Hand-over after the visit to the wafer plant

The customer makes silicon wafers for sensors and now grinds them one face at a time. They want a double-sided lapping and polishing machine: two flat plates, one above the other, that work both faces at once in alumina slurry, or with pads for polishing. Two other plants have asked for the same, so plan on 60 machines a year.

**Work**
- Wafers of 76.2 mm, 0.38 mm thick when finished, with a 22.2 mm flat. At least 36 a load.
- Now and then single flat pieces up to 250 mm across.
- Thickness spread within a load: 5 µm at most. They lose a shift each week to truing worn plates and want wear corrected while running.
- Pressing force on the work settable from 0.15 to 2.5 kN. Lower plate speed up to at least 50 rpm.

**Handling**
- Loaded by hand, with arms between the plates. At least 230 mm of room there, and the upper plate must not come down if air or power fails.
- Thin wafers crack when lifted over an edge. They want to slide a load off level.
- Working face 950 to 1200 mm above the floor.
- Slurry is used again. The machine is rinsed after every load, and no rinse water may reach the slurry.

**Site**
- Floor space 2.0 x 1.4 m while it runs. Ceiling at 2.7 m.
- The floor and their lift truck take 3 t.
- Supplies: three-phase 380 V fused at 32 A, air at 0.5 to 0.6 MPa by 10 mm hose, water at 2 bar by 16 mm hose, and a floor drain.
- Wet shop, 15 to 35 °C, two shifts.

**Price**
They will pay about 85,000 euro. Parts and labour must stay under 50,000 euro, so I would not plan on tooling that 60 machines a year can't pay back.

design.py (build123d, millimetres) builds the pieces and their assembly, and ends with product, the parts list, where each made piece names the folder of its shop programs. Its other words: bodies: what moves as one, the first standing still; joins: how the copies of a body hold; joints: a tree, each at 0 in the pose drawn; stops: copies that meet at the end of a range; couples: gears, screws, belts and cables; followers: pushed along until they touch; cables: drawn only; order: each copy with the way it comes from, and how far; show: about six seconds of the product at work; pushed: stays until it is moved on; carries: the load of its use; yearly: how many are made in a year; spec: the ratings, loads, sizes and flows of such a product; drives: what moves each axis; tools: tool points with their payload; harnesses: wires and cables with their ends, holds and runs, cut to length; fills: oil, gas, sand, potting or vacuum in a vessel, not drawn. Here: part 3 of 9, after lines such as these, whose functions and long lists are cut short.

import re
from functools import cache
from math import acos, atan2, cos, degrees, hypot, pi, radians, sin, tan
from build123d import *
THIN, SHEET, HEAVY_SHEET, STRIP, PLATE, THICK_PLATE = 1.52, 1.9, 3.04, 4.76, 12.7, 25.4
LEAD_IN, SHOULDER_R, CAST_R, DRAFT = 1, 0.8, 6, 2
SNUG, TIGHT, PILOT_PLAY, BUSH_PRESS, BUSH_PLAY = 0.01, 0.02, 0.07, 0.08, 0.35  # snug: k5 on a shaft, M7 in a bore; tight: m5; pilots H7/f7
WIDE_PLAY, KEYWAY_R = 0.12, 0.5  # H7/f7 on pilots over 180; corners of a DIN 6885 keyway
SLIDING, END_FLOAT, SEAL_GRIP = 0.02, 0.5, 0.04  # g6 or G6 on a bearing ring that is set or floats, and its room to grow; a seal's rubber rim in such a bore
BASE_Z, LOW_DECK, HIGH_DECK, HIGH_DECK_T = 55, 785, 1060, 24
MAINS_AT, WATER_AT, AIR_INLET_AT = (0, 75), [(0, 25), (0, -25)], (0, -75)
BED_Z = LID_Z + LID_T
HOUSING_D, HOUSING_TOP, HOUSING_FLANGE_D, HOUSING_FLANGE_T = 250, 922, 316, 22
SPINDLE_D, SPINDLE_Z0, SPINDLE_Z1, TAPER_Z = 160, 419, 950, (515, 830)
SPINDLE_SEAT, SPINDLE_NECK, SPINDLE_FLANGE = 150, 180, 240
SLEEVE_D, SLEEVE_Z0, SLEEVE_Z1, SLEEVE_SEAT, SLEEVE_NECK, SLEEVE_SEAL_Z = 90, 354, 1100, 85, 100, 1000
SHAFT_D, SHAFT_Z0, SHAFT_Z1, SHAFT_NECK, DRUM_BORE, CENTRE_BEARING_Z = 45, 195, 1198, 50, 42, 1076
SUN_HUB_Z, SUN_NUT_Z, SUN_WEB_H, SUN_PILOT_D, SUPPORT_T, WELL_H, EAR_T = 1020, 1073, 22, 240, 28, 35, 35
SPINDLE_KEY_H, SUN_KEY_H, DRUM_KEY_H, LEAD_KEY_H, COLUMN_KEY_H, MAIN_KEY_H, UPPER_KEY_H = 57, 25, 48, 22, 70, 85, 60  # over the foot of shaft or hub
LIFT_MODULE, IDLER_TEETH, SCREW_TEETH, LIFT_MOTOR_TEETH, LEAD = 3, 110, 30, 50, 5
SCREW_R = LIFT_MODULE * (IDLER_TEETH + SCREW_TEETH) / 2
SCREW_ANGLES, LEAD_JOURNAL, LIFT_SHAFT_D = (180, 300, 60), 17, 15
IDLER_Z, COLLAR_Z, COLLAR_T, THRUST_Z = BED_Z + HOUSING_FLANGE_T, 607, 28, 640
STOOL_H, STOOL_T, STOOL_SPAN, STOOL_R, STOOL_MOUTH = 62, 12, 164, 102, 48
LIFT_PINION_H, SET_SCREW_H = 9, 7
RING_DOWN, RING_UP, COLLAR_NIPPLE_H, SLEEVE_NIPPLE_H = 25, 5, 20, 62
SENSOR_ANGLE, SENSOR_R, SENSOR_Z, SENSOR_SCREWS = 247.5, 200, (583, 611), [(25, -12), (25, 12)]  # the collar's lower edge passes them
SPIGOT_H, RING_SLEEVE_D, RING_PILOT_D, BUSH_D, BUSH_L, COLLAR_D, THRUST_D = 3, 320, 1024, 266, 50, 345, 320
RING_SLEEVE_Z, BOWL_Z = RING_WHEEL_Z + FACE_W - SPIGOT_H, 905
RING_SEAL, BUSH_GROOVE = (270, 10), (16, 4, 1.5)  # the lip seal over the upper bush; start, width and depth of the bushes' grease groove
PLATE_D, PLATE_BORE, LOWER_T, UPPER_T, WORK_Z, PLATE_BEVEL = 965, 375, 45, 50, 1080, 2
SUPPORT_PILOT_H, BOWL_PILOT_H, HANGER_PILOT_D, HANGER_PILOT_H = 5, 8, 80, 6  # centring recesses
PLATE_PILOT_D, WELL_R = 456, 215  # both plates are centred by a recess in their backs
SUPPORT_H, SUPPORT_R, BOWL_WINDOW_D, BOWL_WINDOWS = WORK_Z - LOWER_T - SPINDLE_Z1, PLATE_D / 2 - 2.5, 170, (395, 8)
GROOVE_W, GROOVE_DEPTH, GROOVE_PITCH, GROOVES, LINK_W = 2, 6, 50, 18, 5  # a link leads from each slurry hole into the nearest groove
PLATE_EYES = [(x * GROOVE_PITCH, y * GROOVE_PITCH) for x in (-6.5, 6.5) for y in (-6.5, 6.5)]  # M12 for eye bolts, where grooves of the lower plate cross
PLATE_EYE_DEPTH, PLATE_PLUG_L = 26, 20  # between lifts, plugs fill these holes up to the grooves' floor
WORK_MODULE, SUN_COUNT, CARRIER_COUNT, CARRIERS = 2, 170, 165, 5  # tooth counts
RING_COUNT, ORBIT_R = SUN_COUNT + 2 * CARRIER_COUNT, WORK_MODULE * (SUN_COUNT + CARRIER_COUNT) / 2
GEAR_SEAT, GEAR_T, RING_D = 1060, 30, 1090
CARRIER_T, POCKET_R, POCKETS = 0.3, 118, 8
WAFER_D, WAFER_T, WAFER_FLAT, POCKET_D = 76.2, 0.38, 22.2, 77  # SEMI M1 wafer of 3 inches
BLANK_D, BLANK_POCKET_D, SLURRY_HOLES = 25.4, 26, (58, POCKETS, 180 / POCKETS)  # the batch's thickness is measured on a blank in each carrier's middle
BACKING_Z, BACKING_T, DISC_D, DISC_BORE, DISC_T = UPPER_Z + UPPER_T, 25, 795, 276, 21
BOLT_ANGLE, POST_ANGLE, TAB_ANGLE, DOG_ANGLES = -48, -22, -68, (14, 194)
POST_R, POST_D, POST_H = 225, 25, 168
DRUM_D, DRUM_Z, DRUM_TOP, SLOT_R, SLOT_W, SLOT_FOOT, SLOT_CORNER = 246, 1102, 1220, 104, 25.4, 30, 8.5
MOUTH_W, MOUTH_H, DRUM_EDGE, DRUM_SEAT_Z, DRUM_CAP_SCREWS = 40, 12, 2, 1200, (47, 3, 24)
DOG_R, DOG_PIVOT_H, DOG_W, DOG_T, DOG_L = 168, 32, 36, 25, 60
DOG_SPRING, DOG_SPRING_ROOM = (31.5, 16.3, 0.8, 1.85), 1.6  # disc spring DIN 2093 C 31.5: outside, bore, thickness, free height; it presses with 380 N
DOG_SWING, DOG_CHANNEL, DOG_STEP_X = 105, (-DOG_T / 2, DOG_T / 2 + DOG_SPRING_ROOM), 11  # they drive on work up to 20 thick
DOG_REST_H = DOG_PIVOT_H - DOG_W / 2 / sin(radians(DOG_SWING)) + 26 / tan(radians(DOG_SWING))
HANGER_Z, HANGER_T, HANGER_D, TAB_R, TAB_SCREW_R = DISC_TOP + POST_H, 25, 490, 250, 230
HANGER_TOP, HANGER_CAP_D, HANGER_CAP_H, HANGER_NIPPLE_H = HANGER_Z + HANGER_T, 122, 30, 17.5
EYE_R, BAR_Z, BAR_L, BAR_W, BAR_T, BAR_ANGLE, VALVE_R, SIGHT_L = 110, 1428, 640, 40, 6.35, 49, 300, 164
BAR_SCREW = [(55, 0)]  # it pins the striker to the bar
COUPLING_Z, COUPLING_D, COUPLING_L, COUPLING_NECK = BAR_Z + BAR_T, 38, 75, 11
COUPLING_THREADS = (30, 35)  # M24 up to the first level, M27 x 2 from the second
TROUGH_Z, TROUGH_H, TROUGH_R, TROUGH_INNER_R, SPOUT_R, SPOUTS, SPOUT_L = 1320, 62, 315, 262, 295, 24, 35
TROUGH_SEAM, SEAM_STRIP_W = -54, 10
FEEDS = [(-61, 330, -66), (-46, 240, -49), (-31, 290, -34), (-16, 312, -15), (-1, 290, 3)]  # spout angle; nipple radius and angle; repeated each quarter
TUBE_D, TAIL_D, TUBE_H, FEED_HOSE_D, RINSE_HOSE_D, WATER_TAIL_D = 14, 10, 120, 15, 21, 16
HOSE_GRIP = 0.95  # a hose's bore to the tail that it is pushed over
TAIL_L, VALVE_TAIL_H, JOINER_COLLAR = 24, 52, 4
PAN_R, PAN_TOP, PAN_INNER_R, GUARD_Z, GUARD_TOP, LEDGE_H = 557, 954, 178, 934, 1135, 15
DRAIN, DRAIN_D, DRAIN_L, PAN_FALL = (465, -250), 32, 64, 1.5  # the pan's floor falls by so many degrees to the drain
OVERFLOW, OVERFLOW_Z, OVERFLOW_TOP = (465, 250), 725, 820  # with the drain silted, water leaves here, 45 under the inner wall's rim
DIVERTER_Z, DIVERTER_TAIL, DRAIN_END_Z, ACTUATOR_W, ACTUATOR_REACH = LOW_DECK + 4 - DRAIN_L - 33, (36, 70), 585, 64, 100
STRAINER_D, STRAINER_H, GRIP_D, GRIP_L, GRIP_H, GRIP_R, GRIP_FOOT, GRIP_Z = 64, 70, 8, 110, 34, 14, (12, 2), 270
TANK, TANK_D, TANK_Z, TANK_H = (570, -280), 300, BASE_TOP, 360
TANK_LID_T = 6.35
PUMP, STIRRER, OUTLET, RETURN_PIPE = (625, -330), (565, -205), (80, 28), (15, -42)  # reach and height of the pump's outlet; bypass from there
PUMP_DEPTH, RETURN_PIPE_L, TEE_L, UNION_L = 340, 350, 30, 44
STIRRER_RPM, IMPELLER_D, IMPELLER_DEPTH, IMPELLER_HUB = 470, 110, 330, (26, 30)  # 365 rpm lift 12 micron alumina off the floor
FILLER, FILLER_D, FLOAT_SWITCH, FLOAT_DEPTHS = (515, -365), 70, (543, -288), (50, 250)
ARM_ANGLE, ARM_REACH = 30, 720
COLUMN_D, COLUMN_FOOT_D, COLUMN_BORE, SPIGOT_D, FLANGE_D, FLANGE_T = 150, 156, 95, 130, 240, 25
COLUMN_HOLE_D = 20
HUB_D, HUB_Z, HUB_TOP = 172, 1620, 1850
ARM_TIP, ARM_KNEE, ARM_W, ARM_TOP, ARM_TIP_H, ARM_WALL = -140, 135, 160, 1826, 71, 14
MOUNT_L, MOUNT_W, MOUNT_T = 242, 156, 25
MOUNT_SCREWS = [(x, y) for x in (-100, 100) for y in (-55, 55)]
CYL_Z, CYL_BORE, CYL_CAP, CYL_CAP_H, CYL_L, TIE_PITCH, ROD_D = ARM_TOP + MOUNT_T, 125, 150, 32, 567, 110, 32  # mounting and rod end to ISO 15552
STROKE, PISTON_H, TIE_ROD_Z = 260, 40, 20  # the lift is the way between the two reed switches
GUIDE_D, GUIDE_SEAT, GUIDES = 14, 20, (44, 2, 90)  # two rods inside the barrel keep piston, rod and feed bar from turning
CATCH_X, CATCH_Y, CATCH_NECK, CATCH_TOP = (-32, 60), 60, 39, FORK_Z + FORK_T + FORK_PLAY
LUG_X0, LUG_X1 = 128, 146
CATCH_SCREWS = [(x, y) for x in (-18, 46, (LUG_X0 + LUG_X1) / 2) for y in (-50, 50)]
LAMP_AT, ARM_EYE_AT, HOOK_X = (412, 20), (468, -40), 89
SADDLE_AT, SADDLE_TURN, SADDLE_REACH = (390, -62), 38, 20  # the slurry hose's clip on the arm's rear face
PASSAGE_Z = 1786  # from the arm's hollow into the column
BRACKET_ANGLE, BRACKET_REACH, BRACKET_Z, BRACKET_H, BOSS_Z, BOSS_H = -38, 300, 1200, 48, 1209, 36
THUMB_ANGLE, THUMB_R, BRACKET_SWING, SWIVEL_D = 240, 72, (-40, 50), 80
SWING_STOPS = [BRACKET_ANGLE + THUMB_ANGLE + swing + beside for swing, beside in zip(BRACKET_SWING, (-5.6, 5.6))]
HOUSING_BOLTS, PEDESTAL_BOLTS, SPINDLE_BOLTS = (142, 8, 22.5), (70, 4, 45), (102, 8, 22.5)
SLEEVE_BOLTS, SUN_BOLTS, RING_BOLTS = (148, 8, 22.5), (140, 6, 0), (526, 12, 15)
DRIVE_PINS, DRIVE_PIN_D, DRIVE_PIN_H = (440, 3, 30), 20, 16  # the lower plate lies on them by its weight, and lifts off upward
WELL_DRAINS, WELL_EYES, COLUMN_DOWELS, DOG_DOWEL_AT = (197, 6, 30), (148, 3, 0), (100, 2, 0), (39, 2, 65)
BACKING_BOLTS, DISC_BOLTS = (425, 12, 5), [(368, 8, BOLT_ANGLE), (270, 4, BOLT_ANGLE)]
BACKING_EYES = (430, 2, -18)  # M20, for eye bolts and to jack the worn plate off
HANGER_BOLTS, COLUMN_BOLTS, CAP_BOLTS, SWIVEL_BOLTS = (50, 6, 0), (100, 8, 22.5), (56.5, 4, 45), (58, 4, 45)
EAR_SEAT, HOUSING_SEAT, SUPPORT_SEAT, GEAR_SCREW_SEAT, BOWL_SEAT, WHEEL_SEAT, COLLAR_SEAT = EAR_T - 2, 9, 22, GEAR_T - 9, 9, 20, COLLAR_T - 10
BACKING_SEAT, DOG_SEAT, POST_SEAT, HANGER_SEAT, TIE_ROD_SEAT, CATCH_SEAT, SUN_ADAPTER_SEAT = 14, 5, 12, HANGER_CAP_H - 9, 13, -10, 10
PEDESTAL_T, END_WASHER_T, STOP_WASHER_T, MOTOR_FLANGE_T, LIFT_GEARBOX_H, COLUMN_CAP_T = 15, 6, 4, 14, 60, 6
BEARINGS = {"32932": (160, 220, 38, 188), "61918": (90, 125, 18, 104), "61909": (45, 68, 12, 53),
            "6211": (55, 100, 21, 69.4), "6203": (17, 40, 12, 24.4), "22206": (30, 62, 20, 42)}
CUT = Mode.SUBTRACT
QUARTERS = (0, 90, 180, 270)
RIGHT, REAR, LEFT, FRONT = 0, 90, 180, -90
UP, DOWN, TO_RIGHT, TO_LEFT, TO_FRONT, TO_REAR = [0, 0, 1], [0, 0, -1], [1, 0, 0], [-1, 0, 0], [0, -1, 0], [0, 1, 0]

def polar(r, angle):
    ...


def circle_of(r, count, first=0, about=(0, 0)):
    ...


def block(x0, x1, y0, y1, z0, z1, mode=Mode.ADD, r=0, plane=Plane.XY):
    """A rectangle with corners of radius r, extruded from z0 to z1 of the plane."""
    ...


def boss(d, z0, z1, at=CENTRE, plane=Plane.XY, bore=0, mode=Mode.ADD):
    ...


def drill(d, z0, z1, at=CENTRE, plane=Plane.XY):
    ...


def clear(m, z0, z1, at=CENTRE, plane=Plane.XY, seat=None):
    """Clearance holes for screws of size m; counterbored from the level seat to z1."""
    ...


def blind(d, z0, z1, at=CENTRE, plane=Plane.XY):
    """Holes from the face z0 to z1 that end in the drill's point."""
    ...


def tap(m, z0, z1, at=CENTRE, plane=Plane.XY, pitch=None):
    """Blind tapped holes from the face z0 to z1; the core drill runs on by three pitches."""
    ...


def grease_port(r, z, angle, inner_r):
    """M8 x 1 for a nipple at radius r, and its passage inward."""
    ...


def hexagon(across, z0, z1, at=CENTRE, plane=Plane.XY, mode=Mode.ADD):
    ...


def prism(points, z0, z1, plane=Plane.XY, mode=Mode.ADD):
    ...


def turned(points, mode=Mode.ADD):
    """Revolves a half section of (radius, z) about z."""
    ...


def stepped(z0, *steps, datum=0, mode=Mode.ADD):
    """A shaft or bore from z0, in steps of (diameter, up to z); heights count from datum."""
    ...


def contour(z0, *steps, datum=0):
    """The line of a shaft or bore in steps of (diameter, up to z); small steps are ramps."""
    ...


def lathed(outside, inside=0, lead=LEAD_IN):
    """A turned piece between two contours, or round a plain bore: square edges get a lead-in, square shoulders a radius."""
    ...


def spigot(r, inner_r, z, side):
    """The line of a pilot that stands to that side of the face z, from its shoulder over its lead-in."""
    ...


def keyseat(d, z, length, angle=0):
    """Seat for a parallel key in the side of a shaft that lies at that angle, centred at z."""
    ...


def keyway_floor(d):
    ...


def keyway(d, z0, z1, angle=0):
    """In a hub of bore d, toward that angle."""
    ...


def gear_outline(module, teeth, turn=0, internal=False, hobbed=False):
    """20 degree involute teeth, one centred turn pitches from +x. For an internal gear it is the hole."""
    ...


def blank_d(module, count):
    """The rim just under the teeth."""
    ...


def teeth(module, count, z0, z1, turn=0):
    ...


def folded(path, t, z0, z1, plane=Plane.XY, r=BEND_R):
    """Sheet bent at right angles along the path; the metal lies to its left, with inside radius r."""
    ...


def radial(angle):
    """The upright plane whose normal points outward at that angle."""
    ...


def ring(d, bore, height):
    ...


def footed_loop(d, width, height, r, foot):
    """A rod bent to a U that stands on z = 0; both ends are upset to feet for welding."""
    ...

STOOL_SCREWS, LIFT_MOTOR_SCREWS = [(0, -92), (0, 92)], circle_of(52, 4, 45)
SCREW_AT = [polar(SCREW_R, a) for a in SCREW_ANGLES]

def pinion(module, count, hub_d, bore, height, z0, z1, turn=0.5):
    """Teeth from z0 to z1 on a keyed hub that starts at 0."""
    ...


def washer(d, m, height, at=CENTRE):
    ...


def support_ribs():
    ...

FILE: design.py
def make_support_plate():
    top, rim, pilot, seal = SUPPORT_H, SUPPORT_R, SPINDLE_FLANGE / 2, SLEEVE_SEAL_Z - SPINDLE_Z1
    under, register = top - SUPPORT_T, (PLATE_PILOT_D - WIDE_PLAY) / 2
    with BuildPart() as part:
        turned([(56, 0), (pilot, 0), (pilot, 1 - SUPPORT_PILOT_H), (pilot + 1, -SUPPORT_PILOT_H), (130, -SUPPORT_PILOT_H), (130, 0),
                (166, 0), (166, -14), (176, -14), (176, 0, CAST_R), (235, 0, 8),
                (235, under, 8), (rim, under), (rim, top - 1), (rim - 1, top), *spigot(register, WELL_R, top, 1), (WELL_R, WELL_H, CAST_R),
                (72, WELL_H, CAST_R), (72, top), (61, top), (60 - TIGHT / 2, top - 3), (60 - TIGHT / 2, seal), (56, seal)])
        support_ribs()
        clear(12, 0, WELL_H, circle_of(*SPINDLE_BOLTS), seat=SUPPORT_SEAT)
        drill(20, 0, WELL_H, circle_of(*WELL_DRAINS))
        tap(16, WELL_H, WELL_H - 20, circle_of(*WELL_EYES))
        drill(DRIVE_PIN_D - TIGHT, under, top, circle_of(*DRIVE_PINS))
    return part.part


def grooves(z):
    """The square grid in a lapping face."""
    with Locations((0, 0, z)):
        with GridLocations(GROOVE_PITCH, 0, GROOVES, 1):
            Box(GROOVE_W, PLATE_D, 2 * GROOVE_DEPTH, mode=CUT)
        with GridLocations(0, GROOVE_PITCH, 1, GROOVES):
            Box(PLATE_D, GROOVE_W, 2 * GROOVE_DEPTH, mode=CUT)


def make_lower_plate():
    """Ring gear and bowl close in its rim, so it is hoisted by eye bolts in its face."""
    with BuildPart() as part:
        lathed(contour(0, (PLATE_D, LOWER_T)), contour(0, (PLATE_PILOT_D, SPIGOT_H + 1), (PLATE_BORE, LOWER_T)), PLATE_BEVEL)
        blind(DRIVE_PIN_D + 0.5, 0, DRIVE_PIN_H + 2, circle_of(*DRIVE_PINS))
        tap(12, LOWER_T, LOWER_T - PLATE_EYE_DEPTH, PLATE_EYES)
        grooves(LOWER_T)
    return part.part


def make_carrier():
    with BuildPart() as part:
        extrude(Face(gear_outline(WORK_MODULE, CARRIER_COUNT)), CARRIER_T, dir=(0, 0, 1))
        drill(POCKET_D, 0, CARRIER_T, circle_of(POCKET_R, POCKETS))
        drill(BLANK_POCKET_D, 0, CARRIER_T)
        drill(16, 0, CARRIER_T, circle_of(*SLURRY_HOLES))
    return part.part


def make_wafer():
    flat = (WAFER_D ** 2 - WAFER_FLAT ** 2) ** 0.5 / 2
    with BuildPart() as part:
        boss(WAFER_D, 0, WAFER_T)
        block(flat, WAFER_D, -WAFER_D, WAFER_D, 0, WAFER_T, CUT)
    return part.part


# ---------------------------------------------------------------- ring gear and its lift

def make_ring_gear():
    crown, pilot, rim = WORK_MODULE * RING_COUNT / 2 + 6, RING_PILOT_D / 2, RING_D / 2
    with BuildPart() as part:
        turned([(crown, SPIGOT_H), (pilot, SPIGOT_H, SHOULDER_R), (pilot, 1), (pilot + 1, 0), (rim, 0), (rim, GEAR_T - 1), (rim - 1, GEAR_T), (crown, GEAR_T)])
        clear(8, 0, GEAR_T, circle_of(*RING_BOLTS), seat=GEAR_SCREW_SEAT)
        toothed = Face(Wire.make_circle(crown + 1), [gear_outline(WORK_MODULE, RING_COUNT, internal=True)])
        extrude(Pos(0, 0, SPIGOT_H) * toothed, GEAR_T - SPIGOT_H, dir=(0, 0, 1))
    return part.part


def make_ring_bowl():
    top, rim, hub, pilot = GEAR_SEAT - BOWL_Z, RING_D / 2, RING_SLEEVE_D / 2, RING_PILOT_D / 2 - WIDE_PLAY
    seal = (RING_SEAL[0] - SEAL_GRIP) / 2
    with BuildPart() as part:
        turned([(128, RING_SEAL[1]), (seal, RING_SEAL[1]), (seal, 1), (seal + 0.5, 0), (hub, 0), (hub, 1 - BOWL_PILOT_H), (hub + 1, -BOWL_PILOT_H), (192, -BOWL_PILOT_H, CAST_R),
                (192, -55, 3), (204, -55, 3), (204, -22, CAST_R), (520, -22, 25),
                (520, top - 22, CAST_R), (rim, top - 22), (rim, top), (pilot, top), (pilot, top + 2), (pilot - 0.5, top + 2.5), (505, top + 2.5),
                (505, -6, 10), (240, -6, 30), (165, 20, 15), (137, 20), (137, 32), (128, 32)])
        drill(BOWL_WINDOW_D, -22, 0, circle_of(*BOWL_WINDOWS))  # slurry falls through these
        clear(10, 0, 20, circle_of(*SLEEVE_BOLTS), seat=BOWL_SEAT)
        drill(8, top - 28, top, circle_of(*RING_BOLTS))
    return part.part


def make_ring_sleeve():
    """The room between the bushes holds their grease; its nipple shows under the deck when the ring is down."""
    length, r = BOWL_Z - RING_SLEEVE_Z, RING_SLEEVE_D / 2
    with BuildPart() as part:
        lathed(contour(0, (RING_SLEEVE_D - WIDE_PLAY, length)), contour(0, (BUSH_D, BUSH_L), (HOUSING_D + 6, length - BUSH_L), (BUSH_D, length)))
        tap(10, 0, 26, circle_of(*SLEEVE_BOLTS))
        tap(10, length, length - 26, circle_of(*SLEEVE_BOLTS))
        drill(20, r - 10, r, [(0, SLEEVE_NIPPLE_H)], radial(FRONT))
        grease_port(r - 10, SLEEVE_NIPPLE_H, FRONT, HOUSING_D / 2)
    return part.part


def make_ring_bush():
    with BuildPart() as part:
        lathed(contour(0, (BUSH_D + BUSH_PRESS, BUSH_L)), HOUSING_D)
        drill(HOUSING_D + 2 * BUSH_GROOVE[2], BUSH_GROOVE[0], sum(BUSH_GROOVE[:2]))
    return part.part


def make_thrust_bearing_lower():
    with BuildPart() as part:
        lathed(contour(0, (THRUST_D, 14)), 263)
        boss(304, 14, 35, bore=276)  # balls and cage
    return part.part


def make_thrust_bearing_upper():
    with BuildPart() as part:
        lathed(contour(31, (THRUST_D, 45)), 260)
        boss(304.1, 31, 35, bore=275.9, mode=CUT)
    return part.part


NUT_SCREWS = [(x + dx, y + dy) for a, (x, y) in zip(SCREW_ANGLES, SCREW_AT) for dx, dy in circle_of(25, 2, a + 90)]


def make_lift_collar():
    """Grease rises from the relief in its bore to the thrust bearing."""
    seat = THRUST_Z - COLLAR_Z
    with BuildPart() as part:
        lathed(contour(0, (COLLAR_D - 10, seat + 5)), contour(0, (HOUSING_D, COLLAR_NIPPLE_H - 4), (262, seat), (THRUST_D - TIGHT, seat + 5)))
        boss(COLLAR_D, 0, COLLAR_T, bore=THRUST_D)
        for angle in SCREW_ANGLES:
            block(145, SCREW_R + 32, -38, 38, 0, COLLAR_T, r=15, plane=Plane.XY.rotated((0, 0, angle)))
        drill(36, 0, COLLAR_T, SCREW_AT)
        clear(6, 0, COLLAR_T, NUT_SCREWS, seat=COLLAR_SEAT)
        grease_port(COLLAR_D / 2, COLLAR_NIPPLE_H, FRONT, HOUSING_D / 2 + 5)
    return part.part


def make_sensor_bracket():
    top = SENSOR_Z[1] + 15 - BED_Z
    with BuildPart() as part:
        folded([(0, top), (0, 0), (38, 0)], HEAVY_SHEET, -22, 22, Plane.XZ, 4)
        with BuildSketch(Plane.YZ), Locations(*[(0, z - BED_Z) for z in SENSOR_Z]):
            SlotOverall(18.5, 12.5, rotation=90)  # each sensor is set to switch before the stop
        extrude(amount=HEAVY_SHEET, mode=CUT)
        clear(6, 0, HEAVY_SHEET, SENSOR_SCREWS)
    return part.part


def make_lift_sensor():
    """The sensing face is z = 0, the M12 socket at the far end."""
    with BuildPart() as part:
        stepped(0, (12, 40), (10.5, 55))
    return part.part


def make_lead_nut():
    with BuildPart() as part:
        stepped(-8, (62, 0), (36, COLLAR_T))
        drill(24.2, -8, COLLAR_T)
        drill(6, -8, 0, circle_of(25, 2, 90))
    return part.part


PINION_H, LEAD_TOP = COLLAR_Z - 8 - RING_DOWN - BED_Z, COLLAR_Z + COLLAR_T + RING_UP


def make_lead_screw():
    top = LEAD_TOP - BED_Z
    with BuildPart() as part:
        stepped(-12, (LEAD_JOURNAL + SNUG, 0), (LEAD_JOURNAL, PINION_H), (24, top))
        keyseat(LEAD_JOURNAL, LEAD_KEY_H, 20)
        drill(6, top - 16, top)
    return part.part


def make_stop_washer():
    return washer(34, 6, STOP_WASHER_T)


def make_screw_pinion():
    with BuildPart() as part:
        lathed(contour(0, (24, 3), (40, HOUSING_FLANGE_T + 1), (blank_d(LIFT_MODULE, SCREW_TEETH), PINION_H)), LEAD_JOURNAL, 0.5)
        keyway(LEAD_JOURNAL, 0, PINION_H)
        teeth(LIFT_MODULE, SCREW_TEETH, HOUSING_FLANGE_T + 1, PINION_H, 0.5)
    return part.part


def make_idler_ring():
    with BuildPart() as part:
        lathed(contour(0, (blank_d(LIFT_MODULE, IDLER_TEETH), 20)), HOUSING_D)
        teeth(LIFT_MODULE, IDLER_TEETH, 0, 20)
    return part.part


def make_lift_pinion():
    with BuildPart() as part:
        pinion(LIFT_MODULE, LIFT_MOTOR_TEETH, 36, LIFT_SHAFT_D, 34, 14, 34, 0)
        drill(6, -18, 0, [(0, SET_SCREW_H)], Plane.YZ)
    return part.part


def make_motor_stool():
    """It covers the lift pinion, and is open only toward the lead screw."""
    room = STOOL_H - STOOL_T
    with BuildPart() as part:
        for r, top, mode in ((STOOL_R, STOOL_H, Mode.ADD), (STOOL_SPAN / 2, room, CUT)):
            with BuildSketch():
                with BuildLine():
                    ThreePointArc((0, r), (-r, 0), (0, -r))
                    Polyline((0, -r), (STOOL_MOUTH, -r), (STOOL_MOUTH, r), (0, r))
                make_face()
            extrude(amount=top, dir=UP, mode=mode)
        fillet(part.edges().filter_by_position(Axis.Z, room - 1, room + 1).sort_by(Axis.X)[:3], 3)
        drill(8, 0, STOOL_R, [(0, LIFT_PINION_H + SET_SCREW_H)], radial(LEFT))  # for the set screw's key
        drill(42, 0, STOOL_H)
        clear(8, 0, STOOL_H, STOOL_SCREWS)
        drill(6, STOOL_H - STOOL_T, STOOL_H, LIFT_MOTOR_SCREWS)
    return part.part


def make_lift_motor():
    with BuildPart() as part:
        block(-45, 45, -45, 45, 0, LIFT_GEARBOX_H, r=6)
        boss(88, LIFT_GEARBOX_H, 170)
        drill(15.1, 0, 20)
        drill(41, 19.9, 50.1)
        clear(6, 0, LIFT_GEARBOX_H, LIFT_MOTOR_SCREWS)
    return part.part

def make_lift_motor_shaft():
    with BuildPart() as part:
        stepped(-53, (LIFT_SHAFT_D, 20), (40, 50))
        block(0, 9.5, -2.5, 2.5, -50, -22)
    return part.part


# ---------------------------------------------------------------- upper plate

NIPPLES = [polar(r, angle + q) for q in QUARTERS for _, r, angle in FEEDS]
DISC_SCREWS = [p for bolts in DISC_BOLTS for p in circle_of(*bolts)]
DOG_SCREWS = [p for a in DOG_ANGLES for p in circle_of(35, 2, a + 90, polar(DOG_R, a))]
DOG_DOWELS = [p for a in DOG_ANGLES for p in circle_of(*DOG_DOWEL_AT[:2], a + DOG_DOWEL_AT[2], polar(DOG_R, a))]
POSTS = circle_of(POST_R, 4, POST_ANGLE)
STUD_R = (272, 304)


def nearest_groove(x, y):
    u, v = (GROOVE_PITCH * (w // GROOVE_PITCH + 0.5) for w in (x, y))
    return (u, y) if abs(u - x) < abs(v - y) else (x, v)


LINKS = [(hole, nearest_groove(*hole)) for hole in NIPPLES]


def make_upper_plate():
    with BuildPart() as part:
        lathed(contour(0, (PLATE_D, UPPER_T)), contour(0, (PLATE_BORE, UPPER_T - SPIGOT_H - 1), (PLATE_PILOT_D, UPPER_T)), PLATE_BEVEL)
        tap(8, UPPER_T, UPPER_T - 23, circle_of(*BACKING_BOLTS))
        drill(7, 0, UPPER_T, NIPPLES)
        for angle in (0, 120, 240):  # for eye bolts, under the tape
            tap(12, PLATE_D / 2, PLATE_D / 2 - 24, [(0, UPPER_T - 18)], radial(angle))
        with BuildSketch():
            for hole, mouth in LINKS:
                SlotCenterPoint((Vector(*hole) + Vector(*mouth)) / 2, mouth, LINK_W)
        extrude(amount=GROOVE_DEPTH, mode=CUT)
        grooves(0)
    return part.part


def make_edge_tape():
    return ring(PLATE_D + 0.6, PLATE_D, 48)


def make_backing_plate():
    rim, bore = PLATE_D / 2, PLATE_BORE / 2
    with BuildPart() as part:
        turned([(bore, BACKING_T - 0.5), (bore + 0.5, BACKING_T), (rim - 1.5, BACKING_T), (rim, BACKING_T - 1.5), (rim, 0),
                *spigot((PLATE_PILOT_D - WIDE_PLAY) / 2, bore, 0, -1)])  # pilot
        clear(8, 0, BACKING_T, circle_of(*BACKING_BOLTS), seat=BACKING_SEAT)
        drill(12, 0, BACKING_T, DISC_SCREWS)
        drill(7, 0, BACKING_T, NIPPLES)
        blind(14, BACKING_T, BACKING_T - 14, circle_of(462, 4, BOLT_ANGLE))
        drill(20, 0, BACKING_T, circle_of(*BACKING_EYES))
        for q in QUARTERS:  # sockets for lifting pins
            blind(16, PLATE_D / 2, PLATE_D / 2 - 35, [(0, 11)], radial(BOLT_ANGLE + q))
    return part.part


def make_top_disc():
    pilot = (PLATE_BORE - WIDE_PLAY) / 2
    with BuildPart() as part:
        stepped(0, (DISC_D - 16, 2), (DISC_D, DISC_T))
        turned([(pilot - 9, 0), *spigot(pilot, pilot - 9, 0, -1)])  # pilot
        drill(DISC_BORE, 0, DISC_T)
        chamfer(part.edges().group_by(Axis.Z)[-1], 1.5)
        clear(12, 0, DISC_T, DISC_SCREWS)
        drill(7, 0, DISC_T, NIPPLES)
        tap(10, DISC_T, DISC_T - 11, NIPPLES, pitch=1)
        drill(16, 0, DISC_T, POSTS)
        drill(8, 0, DISC_T, DOG_SCREWS)
        blind(8 - TIGHT, DISC_T, DISC_T - 13, DOG_DOWELS)
    return part.part


DRUM_H = DRUM_TOP - STRIP - DRUM_Z
SLOT_SIDE = [(SLOT_W / 2, SLOT_FOOT, SLOT_CORNER), (SLOT_W / 2, DRUM_H - MOUTH_H), (MOUTH_W - SLOT_W / 2, DRUM_H + MOUTH_H)]
DOG_SLOT = SLOT_SIDE + [(-u, *rest) for u, *rest in SLOT_SIDE[::-1]]


def make_driver_drum():
    """The flared mouths of its slots lead the dogs in."""
    r, seat = DRUM_D / 2, DRUM_SEAT_Z - DRUM_Z
    with BuildPart() as part:
        lathed([(42, 0, 0.2), (42, seat - 10, 10), (90, seat - 10, 10), (90, 0), (r, 0), (r, DRUM_H - DRUM_EDGE), (r - DRUM_EDGE, DRUM_H)],
               contour(0, (DRUM_BORE, seat), (68, DRUM_H)))
        for angle in (RIGHT, LEFT):
            keyway(DRUM_BORE, 0, seat, angle)
        for q in QUARTERS:
            prism(DOG_SLOT, SLOT_R, r, radial(DOG_ANGLES[0] + q), CUT)
        tap(5, DRUM_H, DRUM_H - 14, circle_of(*DRUM_CAP_SCREWS))
    return part.part


def make_drum_cap():
    """Keeps slurry from the shaft's end and its key."""
    with BuildPart() as part:
        boss(DRUM_D - 2 * DRUM_EDGE, 0, STRIP)
        for q in QUARTERS:
            block(SLOT_R - 1, DRUM_D, -MOUTH_W / 2, MOUTH_W / 2, 0, STRIP, CUT, 2.5, Plane.XY.rotated((0, 0, DOG_ANGLES[0] + q)))
        with Locations(*[(x, y, STRIP) for x, y in circle_of(*DRUM_CAP_SCREWS)]):
            CounterSinkHole(2.75, 5.6, counter_sink_angle=90)
    return part.part


def make_dog_bracket():
    floor = DOG_PIVOT_H - DOG_W / 2
    with BuildPart() as part:
        block(-26, 26, -45, 45, 0, floor, r=3)
        block(-22, 22, -25, 25, floor, DOG_PIVOT_H + 20)
        block(-22, 22, *DOG_CHANNEL, floor, DOG_PIVOT_H + 20, CUT)
        block(-40, DOG_STEP_X, *DOG_CHANNEL, DOG_REST_H, floor, CUT, 8.5)  # the dog lies on this step's edge when it drives
        drill(8, 0, floor, circle_of(*DOG_DOWEL_AT))
        drill(16 - TIGHT, -25, 25, [(0, DOG_PIVOT_H)], Plane.XZ)
        clear(8, 0, floor, circle_of(35, 2, 90), seat=DOG_SEAT)
    return part.part


def make_drive_dog():
    """Upright, about its pivot; the square heel stops it there, and a disc spring keeps it where it is put."""
    half = DOG_W / 2
    with BuildPart() as part:
        boss(DOG_W, -DOG_T / 2, DOG_T / 2, plane=Plane.XZ)
        prism([(0, -half), (half, -half), (half, DOG_L, 3), (-half, DOG_L, 3), (-half, 0), (0, 0)], -DOG_T / 2, DOG_T / 2, Plane.XZ)
        drill(16.1, -DOG_T, DOG_T, plane=Plane.XZ)
        tap(6, half, half - 18, [(0, 30)], Plane.YZ)
    return part.part


def make_dog_washer():
    """At its free height."""
    d, bore, t, free = DOG_SPRING
    with BuildPart() as part:
        turned([(bore / 2, free - t), (d / 2, 0), (d / 2, t), (bore / 2, free)])
    return part.part


def make_hanger_post():
    with BuildPart() as part:
        lathed(contour(-20.5, (16, -4.5), (13, 0), (POST_D, POST_H)))
        tap(12, POST_H, POST_H - 24)
    return part.part


def make_hanger_plate():
    with BuildPart() as part:
        boss(HANGER_D, 0, HANGER_T)
        stepped(7, (52, HANGER_T - HANGER_PILOT_H), (HANGER_PILOT_D, HANGER_T), mode=CUT)
        chamfer(part.edges().group_by(Axis.Z)[-1], LEAD_IN)
        clear(12, 0, HANGER_T, POSTS, seat=POST_SEAT)
        drill(8, 0, HANGER_T, circle_of(*HANGER_BOLTS))
        drill(12, 0, HANGER_T, circle_of(EYE_R, 2, ARM_ANGLE))
        tap(6, HANGER_T, HANGER_T - 15, circle_of(TAB_SCREW_R, 4, TAB_ANGLE))
    return part.part


def make_hanger_housing():
    """Bearing seat below, grease room, and the seal's seat on top."""
    with BuildPart() as part:
        lathed(contour(0.5 - HANGER_PILOT_H, (HANGER_PILOT_D - PILOT_PLAY, 0), (HANGER_CAP_D, HANGER_CAP_H)),
               contour(-5.5, (BEARINGS["22206"][1] - SNUG, STEM_CLIP_H), (52, HANGER_CAP_H - 9), (36, HANGER_CAP_H - 7), (42 - TIGHT, HANGER_CAP_H)))
        clear(8, 0, HANGER_CAP_H, circle_of(*HANGER_BOLTS), seat=HANGER_SEAT)
        grease_port(HANGER_CAP_D / 2, HANGER_NIPPLE_H, FRONT, 25)
    return part.part


FLAG_Z, STEM_SHOULDER = HANGER_TOP + HANGER_CAP_H + 1.5, -6
STEM_CLIP_H, STEM_GROOVE_D, STEM_GROOVE_W = STEM_SHOULDER + BEARINGS["22206"][2], 28.6, 1.6  # DIN 471


def make_hanger_stem():
    shoulder = FLAG_Z - HANGER_TOP
    with BuildPart() as part:
        lathed(contour(-16, (40, STEM_SHOULDER), (30 + SNUG, shoulder), (19.6, shoulder + 6), (24, 92)))
        boss(40, STEM_CLIP_H, STEM_CLIP_H + STEM_GROOVE_W, bore=STEM_GROOVE_D, mode=CUT)
    return part.part


def make_striker():
    with BuildPart() as part:
        folded([(-20, 0), (40, 0), (40, 18), (78, 18)], HEAVY_SHEET, -20, 20, Plane.XZ, 4)
        drill(24.5, 0, HEAVY_SHEET)
        clear(5, 0, BAR_Z - FLAG_Z, BAR_SCREW)
    return part.part


COUPLING_LOCKS = ((20, 24), (55, 27))  # height of each set screw, and the thread that it bears on


def make_rod_coupling():
    """The rod's nut is jammed on its neck, and the fork goes round the neck under the nut."""
    with BuildPart() as part:
        lathed(contour(0, (COUPLING_D, COUPLING_L - COUPLING_NECK), (ROD_D, COUPLING_L)), lead=0.5)
        stepped(0, *zip((24, 25, 27), (*COUPLING_THREADS, COUPLING_L)), mode=CUT)
        drill(6, 0, COUPLING_D, [(0, z) for z, _ in COUPLING_LOCKS], Plane.XZ)
    return part.part


# ---------------------------------------------------------------- slurry

def make_feed_bar():
    with BuildPart() as part:
        prism([(-BAR_L / 2, -13, 4), (0, -BAR_W / 2, 200), (BAR_L / 2, -13, 4), (BAR_L / 2, 13, 4), (0, BAR_W / 2, 200), (-BAR_L / 2, 13, 4)], 0, BAR_T)
        drill(24.5, 0, BAR_T)
        drill(13.16, 0, BAR_T, circle_of(VALVE_R, 2))  # G1/4
        drill(5, 0, BAR_T, BAR_SCREW)
    return part.part


def make_nozzle_nut():
    with BuildPart() as part:
        hexagon(19, 0, 6)
        drill(13.16, 0, 6)
    return part.part


def make_feed_valve():
    with BuildPart() as part:
        stepped(-36, (10, -16), (13.16, 0), (17, 48), (10, 76))
        hexagon(19, 0, 10)
        hexagon(19, 38, 48)
        boss(12, 0, 14, [(0, 24)], Plane.YZ)
        drill(7, -36, 76)
        drill(9.1, -6, 14, [(0, 24)], Plane.YZ)
    return part.part


def make_valve_plug():
    """About its own z, open."""
    with BuildPart() as part:
        boss(9, -5.9, 18)
        block(-3, 3, -13, 13, 16, 25, r=2)
        drill(6, -5, 5, plane=Plane.XZ)
    return part.part


def make_rinse_joiner():
    """Between sight tube and water hose; the barbs of its two tails are left off"""
    with BuildPart() as part:
        stepped(-JOINER_COLLAR - TAIL_L, (TAIL_D, -JOINER_COLLAR), (WATER_TAIL_D + 3, 0), (WATER_TAIL_D, TAIL_L))
        stepped(-JOINER_COLLAR - TAIL_L, (7, 0), (12, TAIL_L), mode=CUT)
    return part.part


def make_trough_floor():
    with BuildPart() as part:
        boss(2 * TROUGH_R + 3, 0, SHEET, bore=2 * TROUGH_INNER_R)
        drill(8, 0, SHEET, [polar(SPOUT_R, angle + q) for q in QUARTERS for angle, _, _ in FEEDS])  # four spare spouts stay blind
    return part.part


def band(r, t, height):
    """A rolled strip of outside radius r; its seam, on +x, is welded."""
    with BuildPart() as part:
        boss(2 * r, 0, height, bore=2 * (r - t))
    return part.part


def make_trough_outer_wall():
    return band(TROUGH_R, THIN, TROUGH_H - SHEET)


def make_trough_inner_wall():
    return band(TROUGH_INNER_R + THIN, THIN, TROUGH_H - SHEET)


def make_seam_strip():
    """Welded over the outer wall's butt joint."""
    with BuildPart() as part:
        block(-SEAM_STRIP_W / 2, SEAM_STRIP_W / 2, 0, TROUGH_H - SHEET, 0, THIN)
    return part.part


def make_spout():
    return ring(TAIL_D, 8, SPOUT_L)


def make_weld_stud():
    return ring(5, 0, 16)


def make_trough_bracket():
    top = HANGER_TOP - TROUGH_Z
    with BuildPart() as part:
        folded([(-32, top), (0, top), (0, -HEAVY_SHEET), (TROUGH_R - TAB_R, -HEAVY_SHEET)], HEAVY_SHEET, -16, 16, Plane.XZ, 4)
        clear(6, top, top + HEAVY_SHEET, [(TAB_SCREW_R - TAB_R, 0)])
        clear(5, -HEAVY_SHEET, 0, [(r - TAB_R, 0) for r in STUD_R])
    return part.part


def feed_offset(feed):
    """How far, and which way, a spout stands from its nipple."""
    (sx, sy), (nx, ny) = polar(SPOUT_R, feed[0]), polar(*feed[1:])
    return hypot(sx - nx, sy - ny), degrees(atan2(sy - ny, sx - nx))


def slurry_tube(feed):
    offset, low, high = feed_offset(feed)[0], 17, TUBE_H - 22
    with BuildPart() as part:
        with BuildLine(Plane.XZ):
            Line((0, 0), (0, low))
            first = TangentArc((0, low), (offset / 2, (low + high) / 2), tangent=(0, 1))
            TangentArc(first @ 1, (offset, high), tangent=first % 1)
            Line((offset, high), (offset, TUBE_H))
        with BuildSketch():
            Circle(TUBE_D / 2)
            Circle(HOSE_GRIP * TAIL_D / 2, mode=CUT)
        sweep()
    return part.part


def make_nipple():
    with BuildPart() as part:
        boss(TAIL_D, -8, 24)
        hexagon(16, 0, 8)
        drill(7, -8, 24)
    return part.part


def make_pan_floor():
    """Welded in aslant between the two walls."""
    with BuildPart() as part:
        boss(2 * (PAN_R - SHEET), 0, SHEET, bore=2 * PAN_INNER_R + 0.25)
        drill(DRAIN_D + 0.05, 0, SHEET, [tuple(u / cos(radians(PAN_FALL)) for u in DRAIN)])
        drill(DRAIN_D + 0.3, 0, SHEET, [OVERFLOW])
    return part.part


def make_pan_wall():
    return band(PAN_R, SHEET, PAN_TOP - LOW_DECK)


def make_pan_inner_wall():
    return band(PAN_INNER_R, SHEET, 90)


def make_guard_rest():
    return band(PAN_R - SHEET, HEAVY_SHEET, LEDGE_H)


def make_drain_stub():
    return ring(DRAIN_D, DRAIN_D - 4, DRAIN_L)


def make_overflow_pipe():
    return ring(DRAIN_D, DRAIN_D - 4, OVERFLOW_TOP - OVERFLOW_Z)


def make_drain_hose():
    """Ends so high over the strainer that this lifts out under it."""
    return ring(DRAIN_D + 8, DRAIN_D - 2, DIVERTER_Z - DIVERTER_TAIL[0] - DRAIN_END_Z)


def make_drain_valve():
    """Under power slurry falls straight through to the tank; the actuator's spring leads rinse water or spent slurry to the side tail and the works' drain."""
    half = ACTUATOR_W / 2
    with BuildPart() as part:
        stepped(-DIVERTER_TAIL[1], (DRAIN_D, -32), (44, 42), (52, 60))
        boss(DRAIN_D, -DIVERTER_TAIL[1], 0, plane=Plane.YZ)
        boss(58, -26, 28, plane=Plane.XZ)
        block(-half, half, -half, half, 28, ACTUATOR_REACH, r=6, plane=Plane.XZ)
        stepped(-DIVERTER_TAIL[1], (26, 33), (DRAIN_D, 60), mode=CUT)
        drill(26, -DIVERTER_TAIL[1], 0, plane=Plane.YZ)
        drill(46.1, -20, 26, plane=Plane.XZ)
        drill(14.1, 26, ACTUATOR_REACH, plane=Plane.XZ)
    return part.part


def make_drain_plug():
    with BuildPart() as part:
        boss(46, -19.9, 25.9, plane=Plane.XZ)
        boss(14, 25.9, ACTUATOR_REACH + 1, plane=Plane.XZ)
        block(-7, 7, -20, 20, ACTUATOR_REACH + 1, ACTUATOR_REACH + 7, r=5, plane=Plane.XZ)  # pointer
        drill(26, -23, 23)
        drill(25.5, 0, 23, plane=Plane.YZ)
    return part.part


def make_splash_guard():
    return band(PAN_R - SHEET - 0.3, THIN, GUARD_TOP - GUARD_Z)


def make_tank_floor():
    return ring(TANK_D, 0, SHEET)


def make_tank_wall():
    return band(TANK_D / 2, THIN, TANK_H - SHEET)


def make_tank_handle():
    return footed_loop(GRIP_D, GRIP_L, GRIP_H, GRIP_R, GRIP_FOOT)


def make_strainer():
    """Hangs in the lid under the drain hose, and keeps chips of broken wafers from the pump."""
    r = STRAINER_D / 2
    with BuildPart() as part:
        turned([(0, -STRAINER_H), (r, -STRAINER_H, 4), (r, 0), (r + 6, 0), (r + 6, 0.8), (r - 0.8, 0.8), (r - 0.8, 0.8 - STRAINER_H, 3.2), (0, 0.8 - STRAINER_H)])
        with Locations((0, 0, -STRAINER_H / 2 - 2)), PolarLocations(r, 36, 5):  # wedge wire
            Box(4, 0.8, STRAINER_H - 16, mode=CUT)
    return part.part


PUMP_BOLTS, STIRRER_BOLTS = (62, 4, 45), (47, 4, 45)


def make_tank_lid():
    bypass = PUMP[0] - RETURN_PIPE[1], PUMP[1] + OUTLET[0] + RETURN_PIPE[0]
    drain, pump, stirrer, bypass, filler, level = ((x - TANK[0], y - TANK[1]) for x, y in (DRAIN, PUMP, STIRRER, bypass, FILLER, FLOAT_SWITCH))
    with BuildPart() as part:
        boss(TANK_D + 6, 0, TANK_LID_T)
        for d, at in ((STRAINER_D + 1, drain), (102, pump), (32, stirrer), (13, bypass), (FILLER_D, filler), (12.5, level)):
            drill(d, 0, TANK_LID_T, [at])
        drill(6, 0, TANK_LID_T, circle_of(*PUMP_BOLTS, pump) + circle_of(*STIRRER_BOLTS, stirrer))
    return part.part


def make_filler_cap():
    with BuildPart() as part:
        stepped(-8, (FILLER_D - 0.4, 0), (FILLER_D + 8, 2), (20, 18))
        stepped(-8, (FILLER_D - 4, 0), (16, 16), mode=CUT)
    return part.part


def make_float_switch():
    """Made between its two floats: it stops the pump before it runs dry, and warns of a full tank. The lid's top is z = 0."""
    with BuildPart() as part:
        stepped(-FLOAT_DEPTHS[1] - 20, (8, -TANK_LID_T), (12, 16))
        hexagon(17, -TANK_LID_T - 6, -TANK_LID_T)
        for depth in FLOAT_DEPTHS:
            boss(26, -depth - 13, 13 - depth)
    return part.part


def make_lid_pin():
    return ring(10, 0, 6)


def make_pump():
    reach, height = OUTLET
    with BuildPart() as part:
        stepped(-PUMP_DEPTH, (100, 45 - PUMP_DEPTH), (60, 0), (140, 8), (80, 50), (108, 200))
        boss(13.16, 30, reach, [(0, height)], Plane.YZ)
        block(40, 75, -25, 25, 130, 180, r=4)  # potted box with an M12 power socket
        stepped(-PUMP_DEPTH, (30, 10 - PUMP_DEPTH), (84, 32 - PUMP_DEPTH), (14.1, 69.9), (51, 170.1), mode=CUT)
        drill(12, 32 - PUMP_DEPTH, height + 6, [(20, 0)])
        drill(8, 20, reach, [(0, height)], Plane.YZ)
        clear(6, 0, 8, circle_of(*PUMP_BOLTS))
    return part.part


def make_bypass_valve():
    """A tee along x from the pump's outlet; what the trough doesn't take returns through the plug, and sweeps the tank's floor."""
    x, y = RETURN_PIPE
    with BuildPart() as part:
        hexagon(19, -10, TEE_L, plane=Plane.YZ)
        boss(13.16, TEE_L, TEE_L + 12, plane=Plane.YZ)
        boss(17, 0, 9 - y, [(x, 0)], Plane.XZ)
        boss(12, 0, 14, [(x, -24)])
        boss(TAIL_D, -RETURN_PIPE_L, 0, [RETURN_PIPE])
        drill(13.16, -10, 0, plane=Plane.YZ)
        drill(7, 0, TEE_L + 12, plane=Plane.YZ)
        drill(6.5, 0, 4 - y, [(x, 0)], Plane.XZ)
        drill(6, -RETURN_PIPE_L, 0, [RETURN_PIPE])
        drill(9.1, -6, 14, [(x, -24)])
    return part.part


def make_feed_union():
    with BuildPart() as part:
        hexagon(17, 0, 16)
        boss(TAIL_D, 16, UNION_L)
        stepped(0, (13.16, 12), (7, UNION_L), mode=CUT)
    return part.part


def make_rinse_valve():
    """Its two union nuts go on the water unions, whose ends lie at z = 0; the coil points to +x."""
    with BuildPart() as part:
        hexagon(26, -2, 12, WATER_AT)
        block(-14, 14, -39, 39, -26, -2, r=6)
        block(14, 62, -15, 15, -29, 1)
        drill(20.96, 0, 12, WATER_AT)
        drill(12, -20, 0, WATER_AT)
        drill(8, -25, 25, [(0, -13)], Plane.XZ)
    return part.part


def make_deck_grommet():
    with BuildPart() as part:
        turned([(8, 3, 1.5), (8, -HIGH_DECK_T - 1, 1), (12, -HIGH_DECK_T - 1), (12.8, 2 - HIGH_DECK_T), (12.8, 0), (17, 0), (17, 3, 2)])
    return part.part


def hose_clip(d):
    """Worm-drive clip, drawn tight on a hose of that diameter."""
    with BuildPart() as part:
        boss(d + 1.2, 0, 9)
        boss(6, -9, 9, [(d / 2 + 3.2, 4.5)], Plane.XZ)
        drill(d, 0, 9)
    return part.part


def make_hose_saddle():
    """Holds the hose, which runs along x, against the face z = 0."""
    r, end = FEED_HOSE_D / 2, SADDLE_REACH + 7
    side = [(end, 0), (end, 1), (r + 1, 1, 1), (r + 1, 2 * r + 1, r + 0.9)]
    inside = [(r, 0, 2), (r, 2 * r, r - 0.1)]
    with BuildPart() as part:
        half = inside[::-1] + side
        prism(half + [(-y, *rest) for y, *rest in half[::-1]], -7, 7, Plane.YZ)
        clear(5, 0, 1, circle_of(SADDLE_REACH, 2, 90))
    return part.part


def make_pump_rotor():
    with BuildPart() as part:
        stepped(14 - PUMP_DEPTH, (80, 28 - PUMP_DEPTH), (14, 70), (50, 170))
    return part.part


def make_stirrer():
    with BuildPart() as part:
        block(-41, 41, -41, 41, 0, 8, r=5)
        boss(80, 8, 135)
        block(35, 50, -15, 15, 95, 125, r=3)  # M12 power socket
        stepped(0, (10.1, 19.9), (31, 50.1), mode=CUT)
        clear(6, 0, 8, circle_of(*STIRRER_BOLTS))
    return part.part


def make_stirrer_shaft():
    with BuildPart() as part:
        stepped(-IMPELLER_DEPTH, (10, 20), (30, 50))
        block(4, 5, -5, 5, -IMPELLER_DEPTH, IMPELLER_HUB[1] - IMPELLER_DEPTH, CUT)  # flat for the set screw
    return part.part


def make_stirrer_paddle():
    """Four pitched blades drive the slurry down onto the floor."""
    hub, height = IMPELLER_HUB
    with BuildPart() as part:
        boss(hub, 0, height)
        with Locations((0, 0, 9)), PolarLocations(IMPELLER_D / 4, 4, 45):
            Box(IMPELLER_D / 2, 22, 1.5, rotation=(45, 0, 0))
        drill(10.05, 0, height)
        drill(6, 0, hub, [(0, height - 7)], Plane.YZ)
    return part.part


# ---------------------------------------------------------------- column, arm and cylinder

def make_column():
    length, groove = HUB_TOP - 2 - HIGH_DECK, BRACKET_Z + BRACKET_H / 2 - HIGH_DECK
    with BuildPart() as part:
        lathed(contour(HIGH_DECK, (COLUMN_FOOT_D, BRACKET_Z), (COLUMN_D - 0.1, HUB_Z), (SPIGOT_D - PILOT_PLAY, HUB_TOP - 2), datum=HIGH_DECK), COLUMN_BORE)
        boss(COLUMN_FOOT_D, groove - 4.5, groove + 4.5, bore=2 * THUMB_R, mode=CUT)  # for the thumb screw, with two stop pins
        for angle in SWING_STOPS:
            blind(6 - TIGHT, THUMB_R, THUMB_R - 11, [(0, groove)], radial(angle - ARM_ANGLE - 180))
        tap(8, length, length - 20, circle_of(*CAP_BOLTS))
        keyseat(SPIGOT_D, HUB_Z + COLUMN_KEY_H - HIGH_DECK, 100)
        drill(25, 0, SPIGOT_D, [(0, PASSAGE_Z - HIGH_DECK)], Plane.YZ)
    return part.part


def make_column_flange():
    """It is shifted and turned in its wide holes until the piston rod runs true to the drum."""
    with BuildPart() as part:
        lathed(contour(0, (FLANGE_D, FLANGE_T)), COLUMN_FOOT_D, 2)
        drill(COLUMN_HOLE_D, 0, FLANGE_T, circle_of(*COLUMN_BOLTS))
        drill(10, 0, FLANGE_T, circle_of(*COLUMN_DOWELS))
    return part.part


def arm_casting(stock=0):
    """The origin lies on the cylinder's axis in the top face. With so much stock on the hub's ends, in its bore and on the two seats."""
    foot, top, half, wall = HUB_Z - ARM_TOP, HUB_TOP - ARM_TOP, ARM_W / 2, ARM_WALL
    root, core_end = ARM_REACH - 62, ARM_REACH - 100
    core_foot = -ARM_TIP_H + (foot + 4 + ARM_TIP_H) * (core_end - ARM_KNEE) / (root - ARM_KNEE) + wall
    with BuildPart() as part:
        prism([(ARM_TIP, 0, 10), (ARM_TIP, -ARM_TIP_H, 10), (ARM_KNEE, -ARM_TIP_H, 80), (root, foot + 4, 40), (ARM_REACH, foot + 4), (ARM_REACH, 0)], -half, half, Plane.XZ)
        sides = part.faces().filter_by(Axis.Y).edges()
        fillet([e for e in sides if e.center().X < ARM_REACH - 1], 8)
        with BuildPart(Location((ARM_REACH, 0, (foot - stock + top) / 2))) as hub:
            Cylinder(HUB_D / 2, top - foot + stock)
            fillet(hub.edges().sort_by(Axis.Z)[-1], CAST_R)
        if stock:
            boss(HUB_D - 10, top - 1, top + stock, [(ARM_REACH, 0)])
            block(-MOUNT_L / 2, MOUNT_L / 2, 9 - half, half - 9, 0, stock)
            block(CATCH_X[0] - 2, LUG_X0 - 3, -CATCH_Y - 3, CATCH_Y + 3, -ARM_TIP_H - stock, -ARM_TIP_H)
        prism([(ARM_TIP + wall, -wall, 5), (ARM_TIP + wall, wall - ARM_TIP_H, 5), (ARM_KNEE, wall - ARM_TIP_H), (core_end, core_foot, 10), (core_end, -wall, 10)],
              wall - half, half - wall, Plane.XZ, CUT)  # core
        block(CATCH_X[0] - 2, 340, -CATCH_NECK - 1, CATCH_NECK + 1, foot, -wall - 5, CUT, 8)  # core window for the catch
        drill(64, -wall, stock)
        drill(30, core_end - 1, ARM_REACH, [(0, PASSAGE_Z - ARM_TOP)], Plane.YZ)
        drill(SPIGOT_D - 2 * stock, foot - stock, top + stock, [(ARM_REACH, 0)])
    return part.part


def make_arm():
    casting, foot = arm_casting(), HUB_Z - ARM_TOP
    with BuildPart() as part:
        add(casting)
        drill(SPIGOT_D + 3, foot, foot + 3, [(ARM_REACH, 0)])  # lead-in
        block(ARM_REACH - keyway_floor(SPIGOT_D), ARM_REACH, -10, 10, foot, HUB_TOP - ARM_TOP, CUT)  # keyway
        drill(12, -ARM_WALL - 8, 0, MOUNT_SCREWS + [ARM_EYE_AT, LAMP_AT])
        drill(8, -ARM_TIP_H - 2, ARM_WALL - ARM_TIP_H + 1, CATCH_SCREWS)
        block(LUG_X0 - 3, LUG_X1 + 4, -CATCH_Y - 3, CATCH_Y + 3, -ARM_TIP_H - 10, -ARM_TIP_H, CUT)  # seat of the catch cylinder's lug
        drill(8, ARM_W / 2 - ARM_WALL, ARM_W / 2, [(HOOK_X, -48)], Plane.XZ)
        drill(5, -ARM_W / 2, ARM_WALL - ARM_W / 2, circle_of(SADDLE_REACH, 2, 90 + SADDLE_TURN, SADDLE_AT), Plane.XZ)
    return part.part


def make_column_cap():
    with BuildPart() as part:
        lathed(contour(0, (150, COLUMN_CAP_T)), [(35, 0), (35, COLUMN_CAP_T, 3)])
        with Locations(*[(x, y, COLUMN_CAP_T) for x, y in circle_of(*CAP_BOLTS)]):
            CounterSinkHole(4.5, 8.96, counter_sink_angle=90)
    return part.part


TIE_RODS = [(x, y) for x in (-TIE_PITCH / 2, TIE_PITCH / 2) for y in (-TIE_PITCH / 2, TIE_PITCH / 2)]


def make_cylinder_plate():
    with BuildPart() as part:
        block(-MOUNT_L / 2, MOUNT_L / 2, -MOUNT_W / 2, MOUNT_W / 2, 0, MOUNT_T, r=3)
        drill(60, 0, MOUNT_T)
        clear(12, 0, MOUNT_T, MOUNT_SCREWS)
        clear(12, MOUNT_T, 0, TIE_RODS, seat=TIE_ROD_SEAT)
    return part.part


def make_lift_cylinder():
    with BuildPart() as part:
        boss(CYL_BORE + 7, CYL_CAP_H, CYL_L - CYL_CAP_H, bore=CYL_BORE)
    return part.part


def cylinder_end(outer, inner):
    """The square block between those two faces, with its G1/2 port and the passage into the barrel."""
    half, middle = CYL_CAP / 2, (outer + inner) / 2
    block(-half, half, -half, half, outer, inner, r=6)
    drill(20.96, half - 14, half, [(0, middle)], Plane.YZ)
    drill(10, 40, half, [(0, middle)], Plane.YZ)
    drill(8, middle, inner, [(46, 0)])


def make_cylinder_head():
    with BuildPart() as part:
        cylinder_end(0, CYL_CAP_H)
        boss(60, -24, 0)  # holds rod bush, seal and wiper
        drill(ROD_D + 0.1, -24, CYL_CAP_H)
        drill(12, 0, CYL_CAP_H, TIE_RODS)
        drill(GUIDE_D, CYL_CAP_H - GUIDE_SEAT, CYL_CAP_H, circle_of(*GUIDES))
    return part.part


def make_cylinder_cap():
    with BuildPart() as part:
        cylinder_end(CYL_L, CYL_L - CYL_CAP_H)
        hexagon(19, CYL_L, CYL_L + 12, TIE_RODS)
        drill(12, CYL_L - CYL_CAP_H, CYL_L + 12, TIE_RODS)
        boss(GUIDE_D, CYL_CAP_H - GUIDE_SEAT, CYL_L - CYL_CAP_H, circle_of(*GUIDES))  # the guide rods, through the piston into the head
    return part.part


def make_tie_rod():
    with BuildPart() as part:
        lathed(contour(TIE_ROD_Z, (12, CYL_L + 26)))
    return part.part
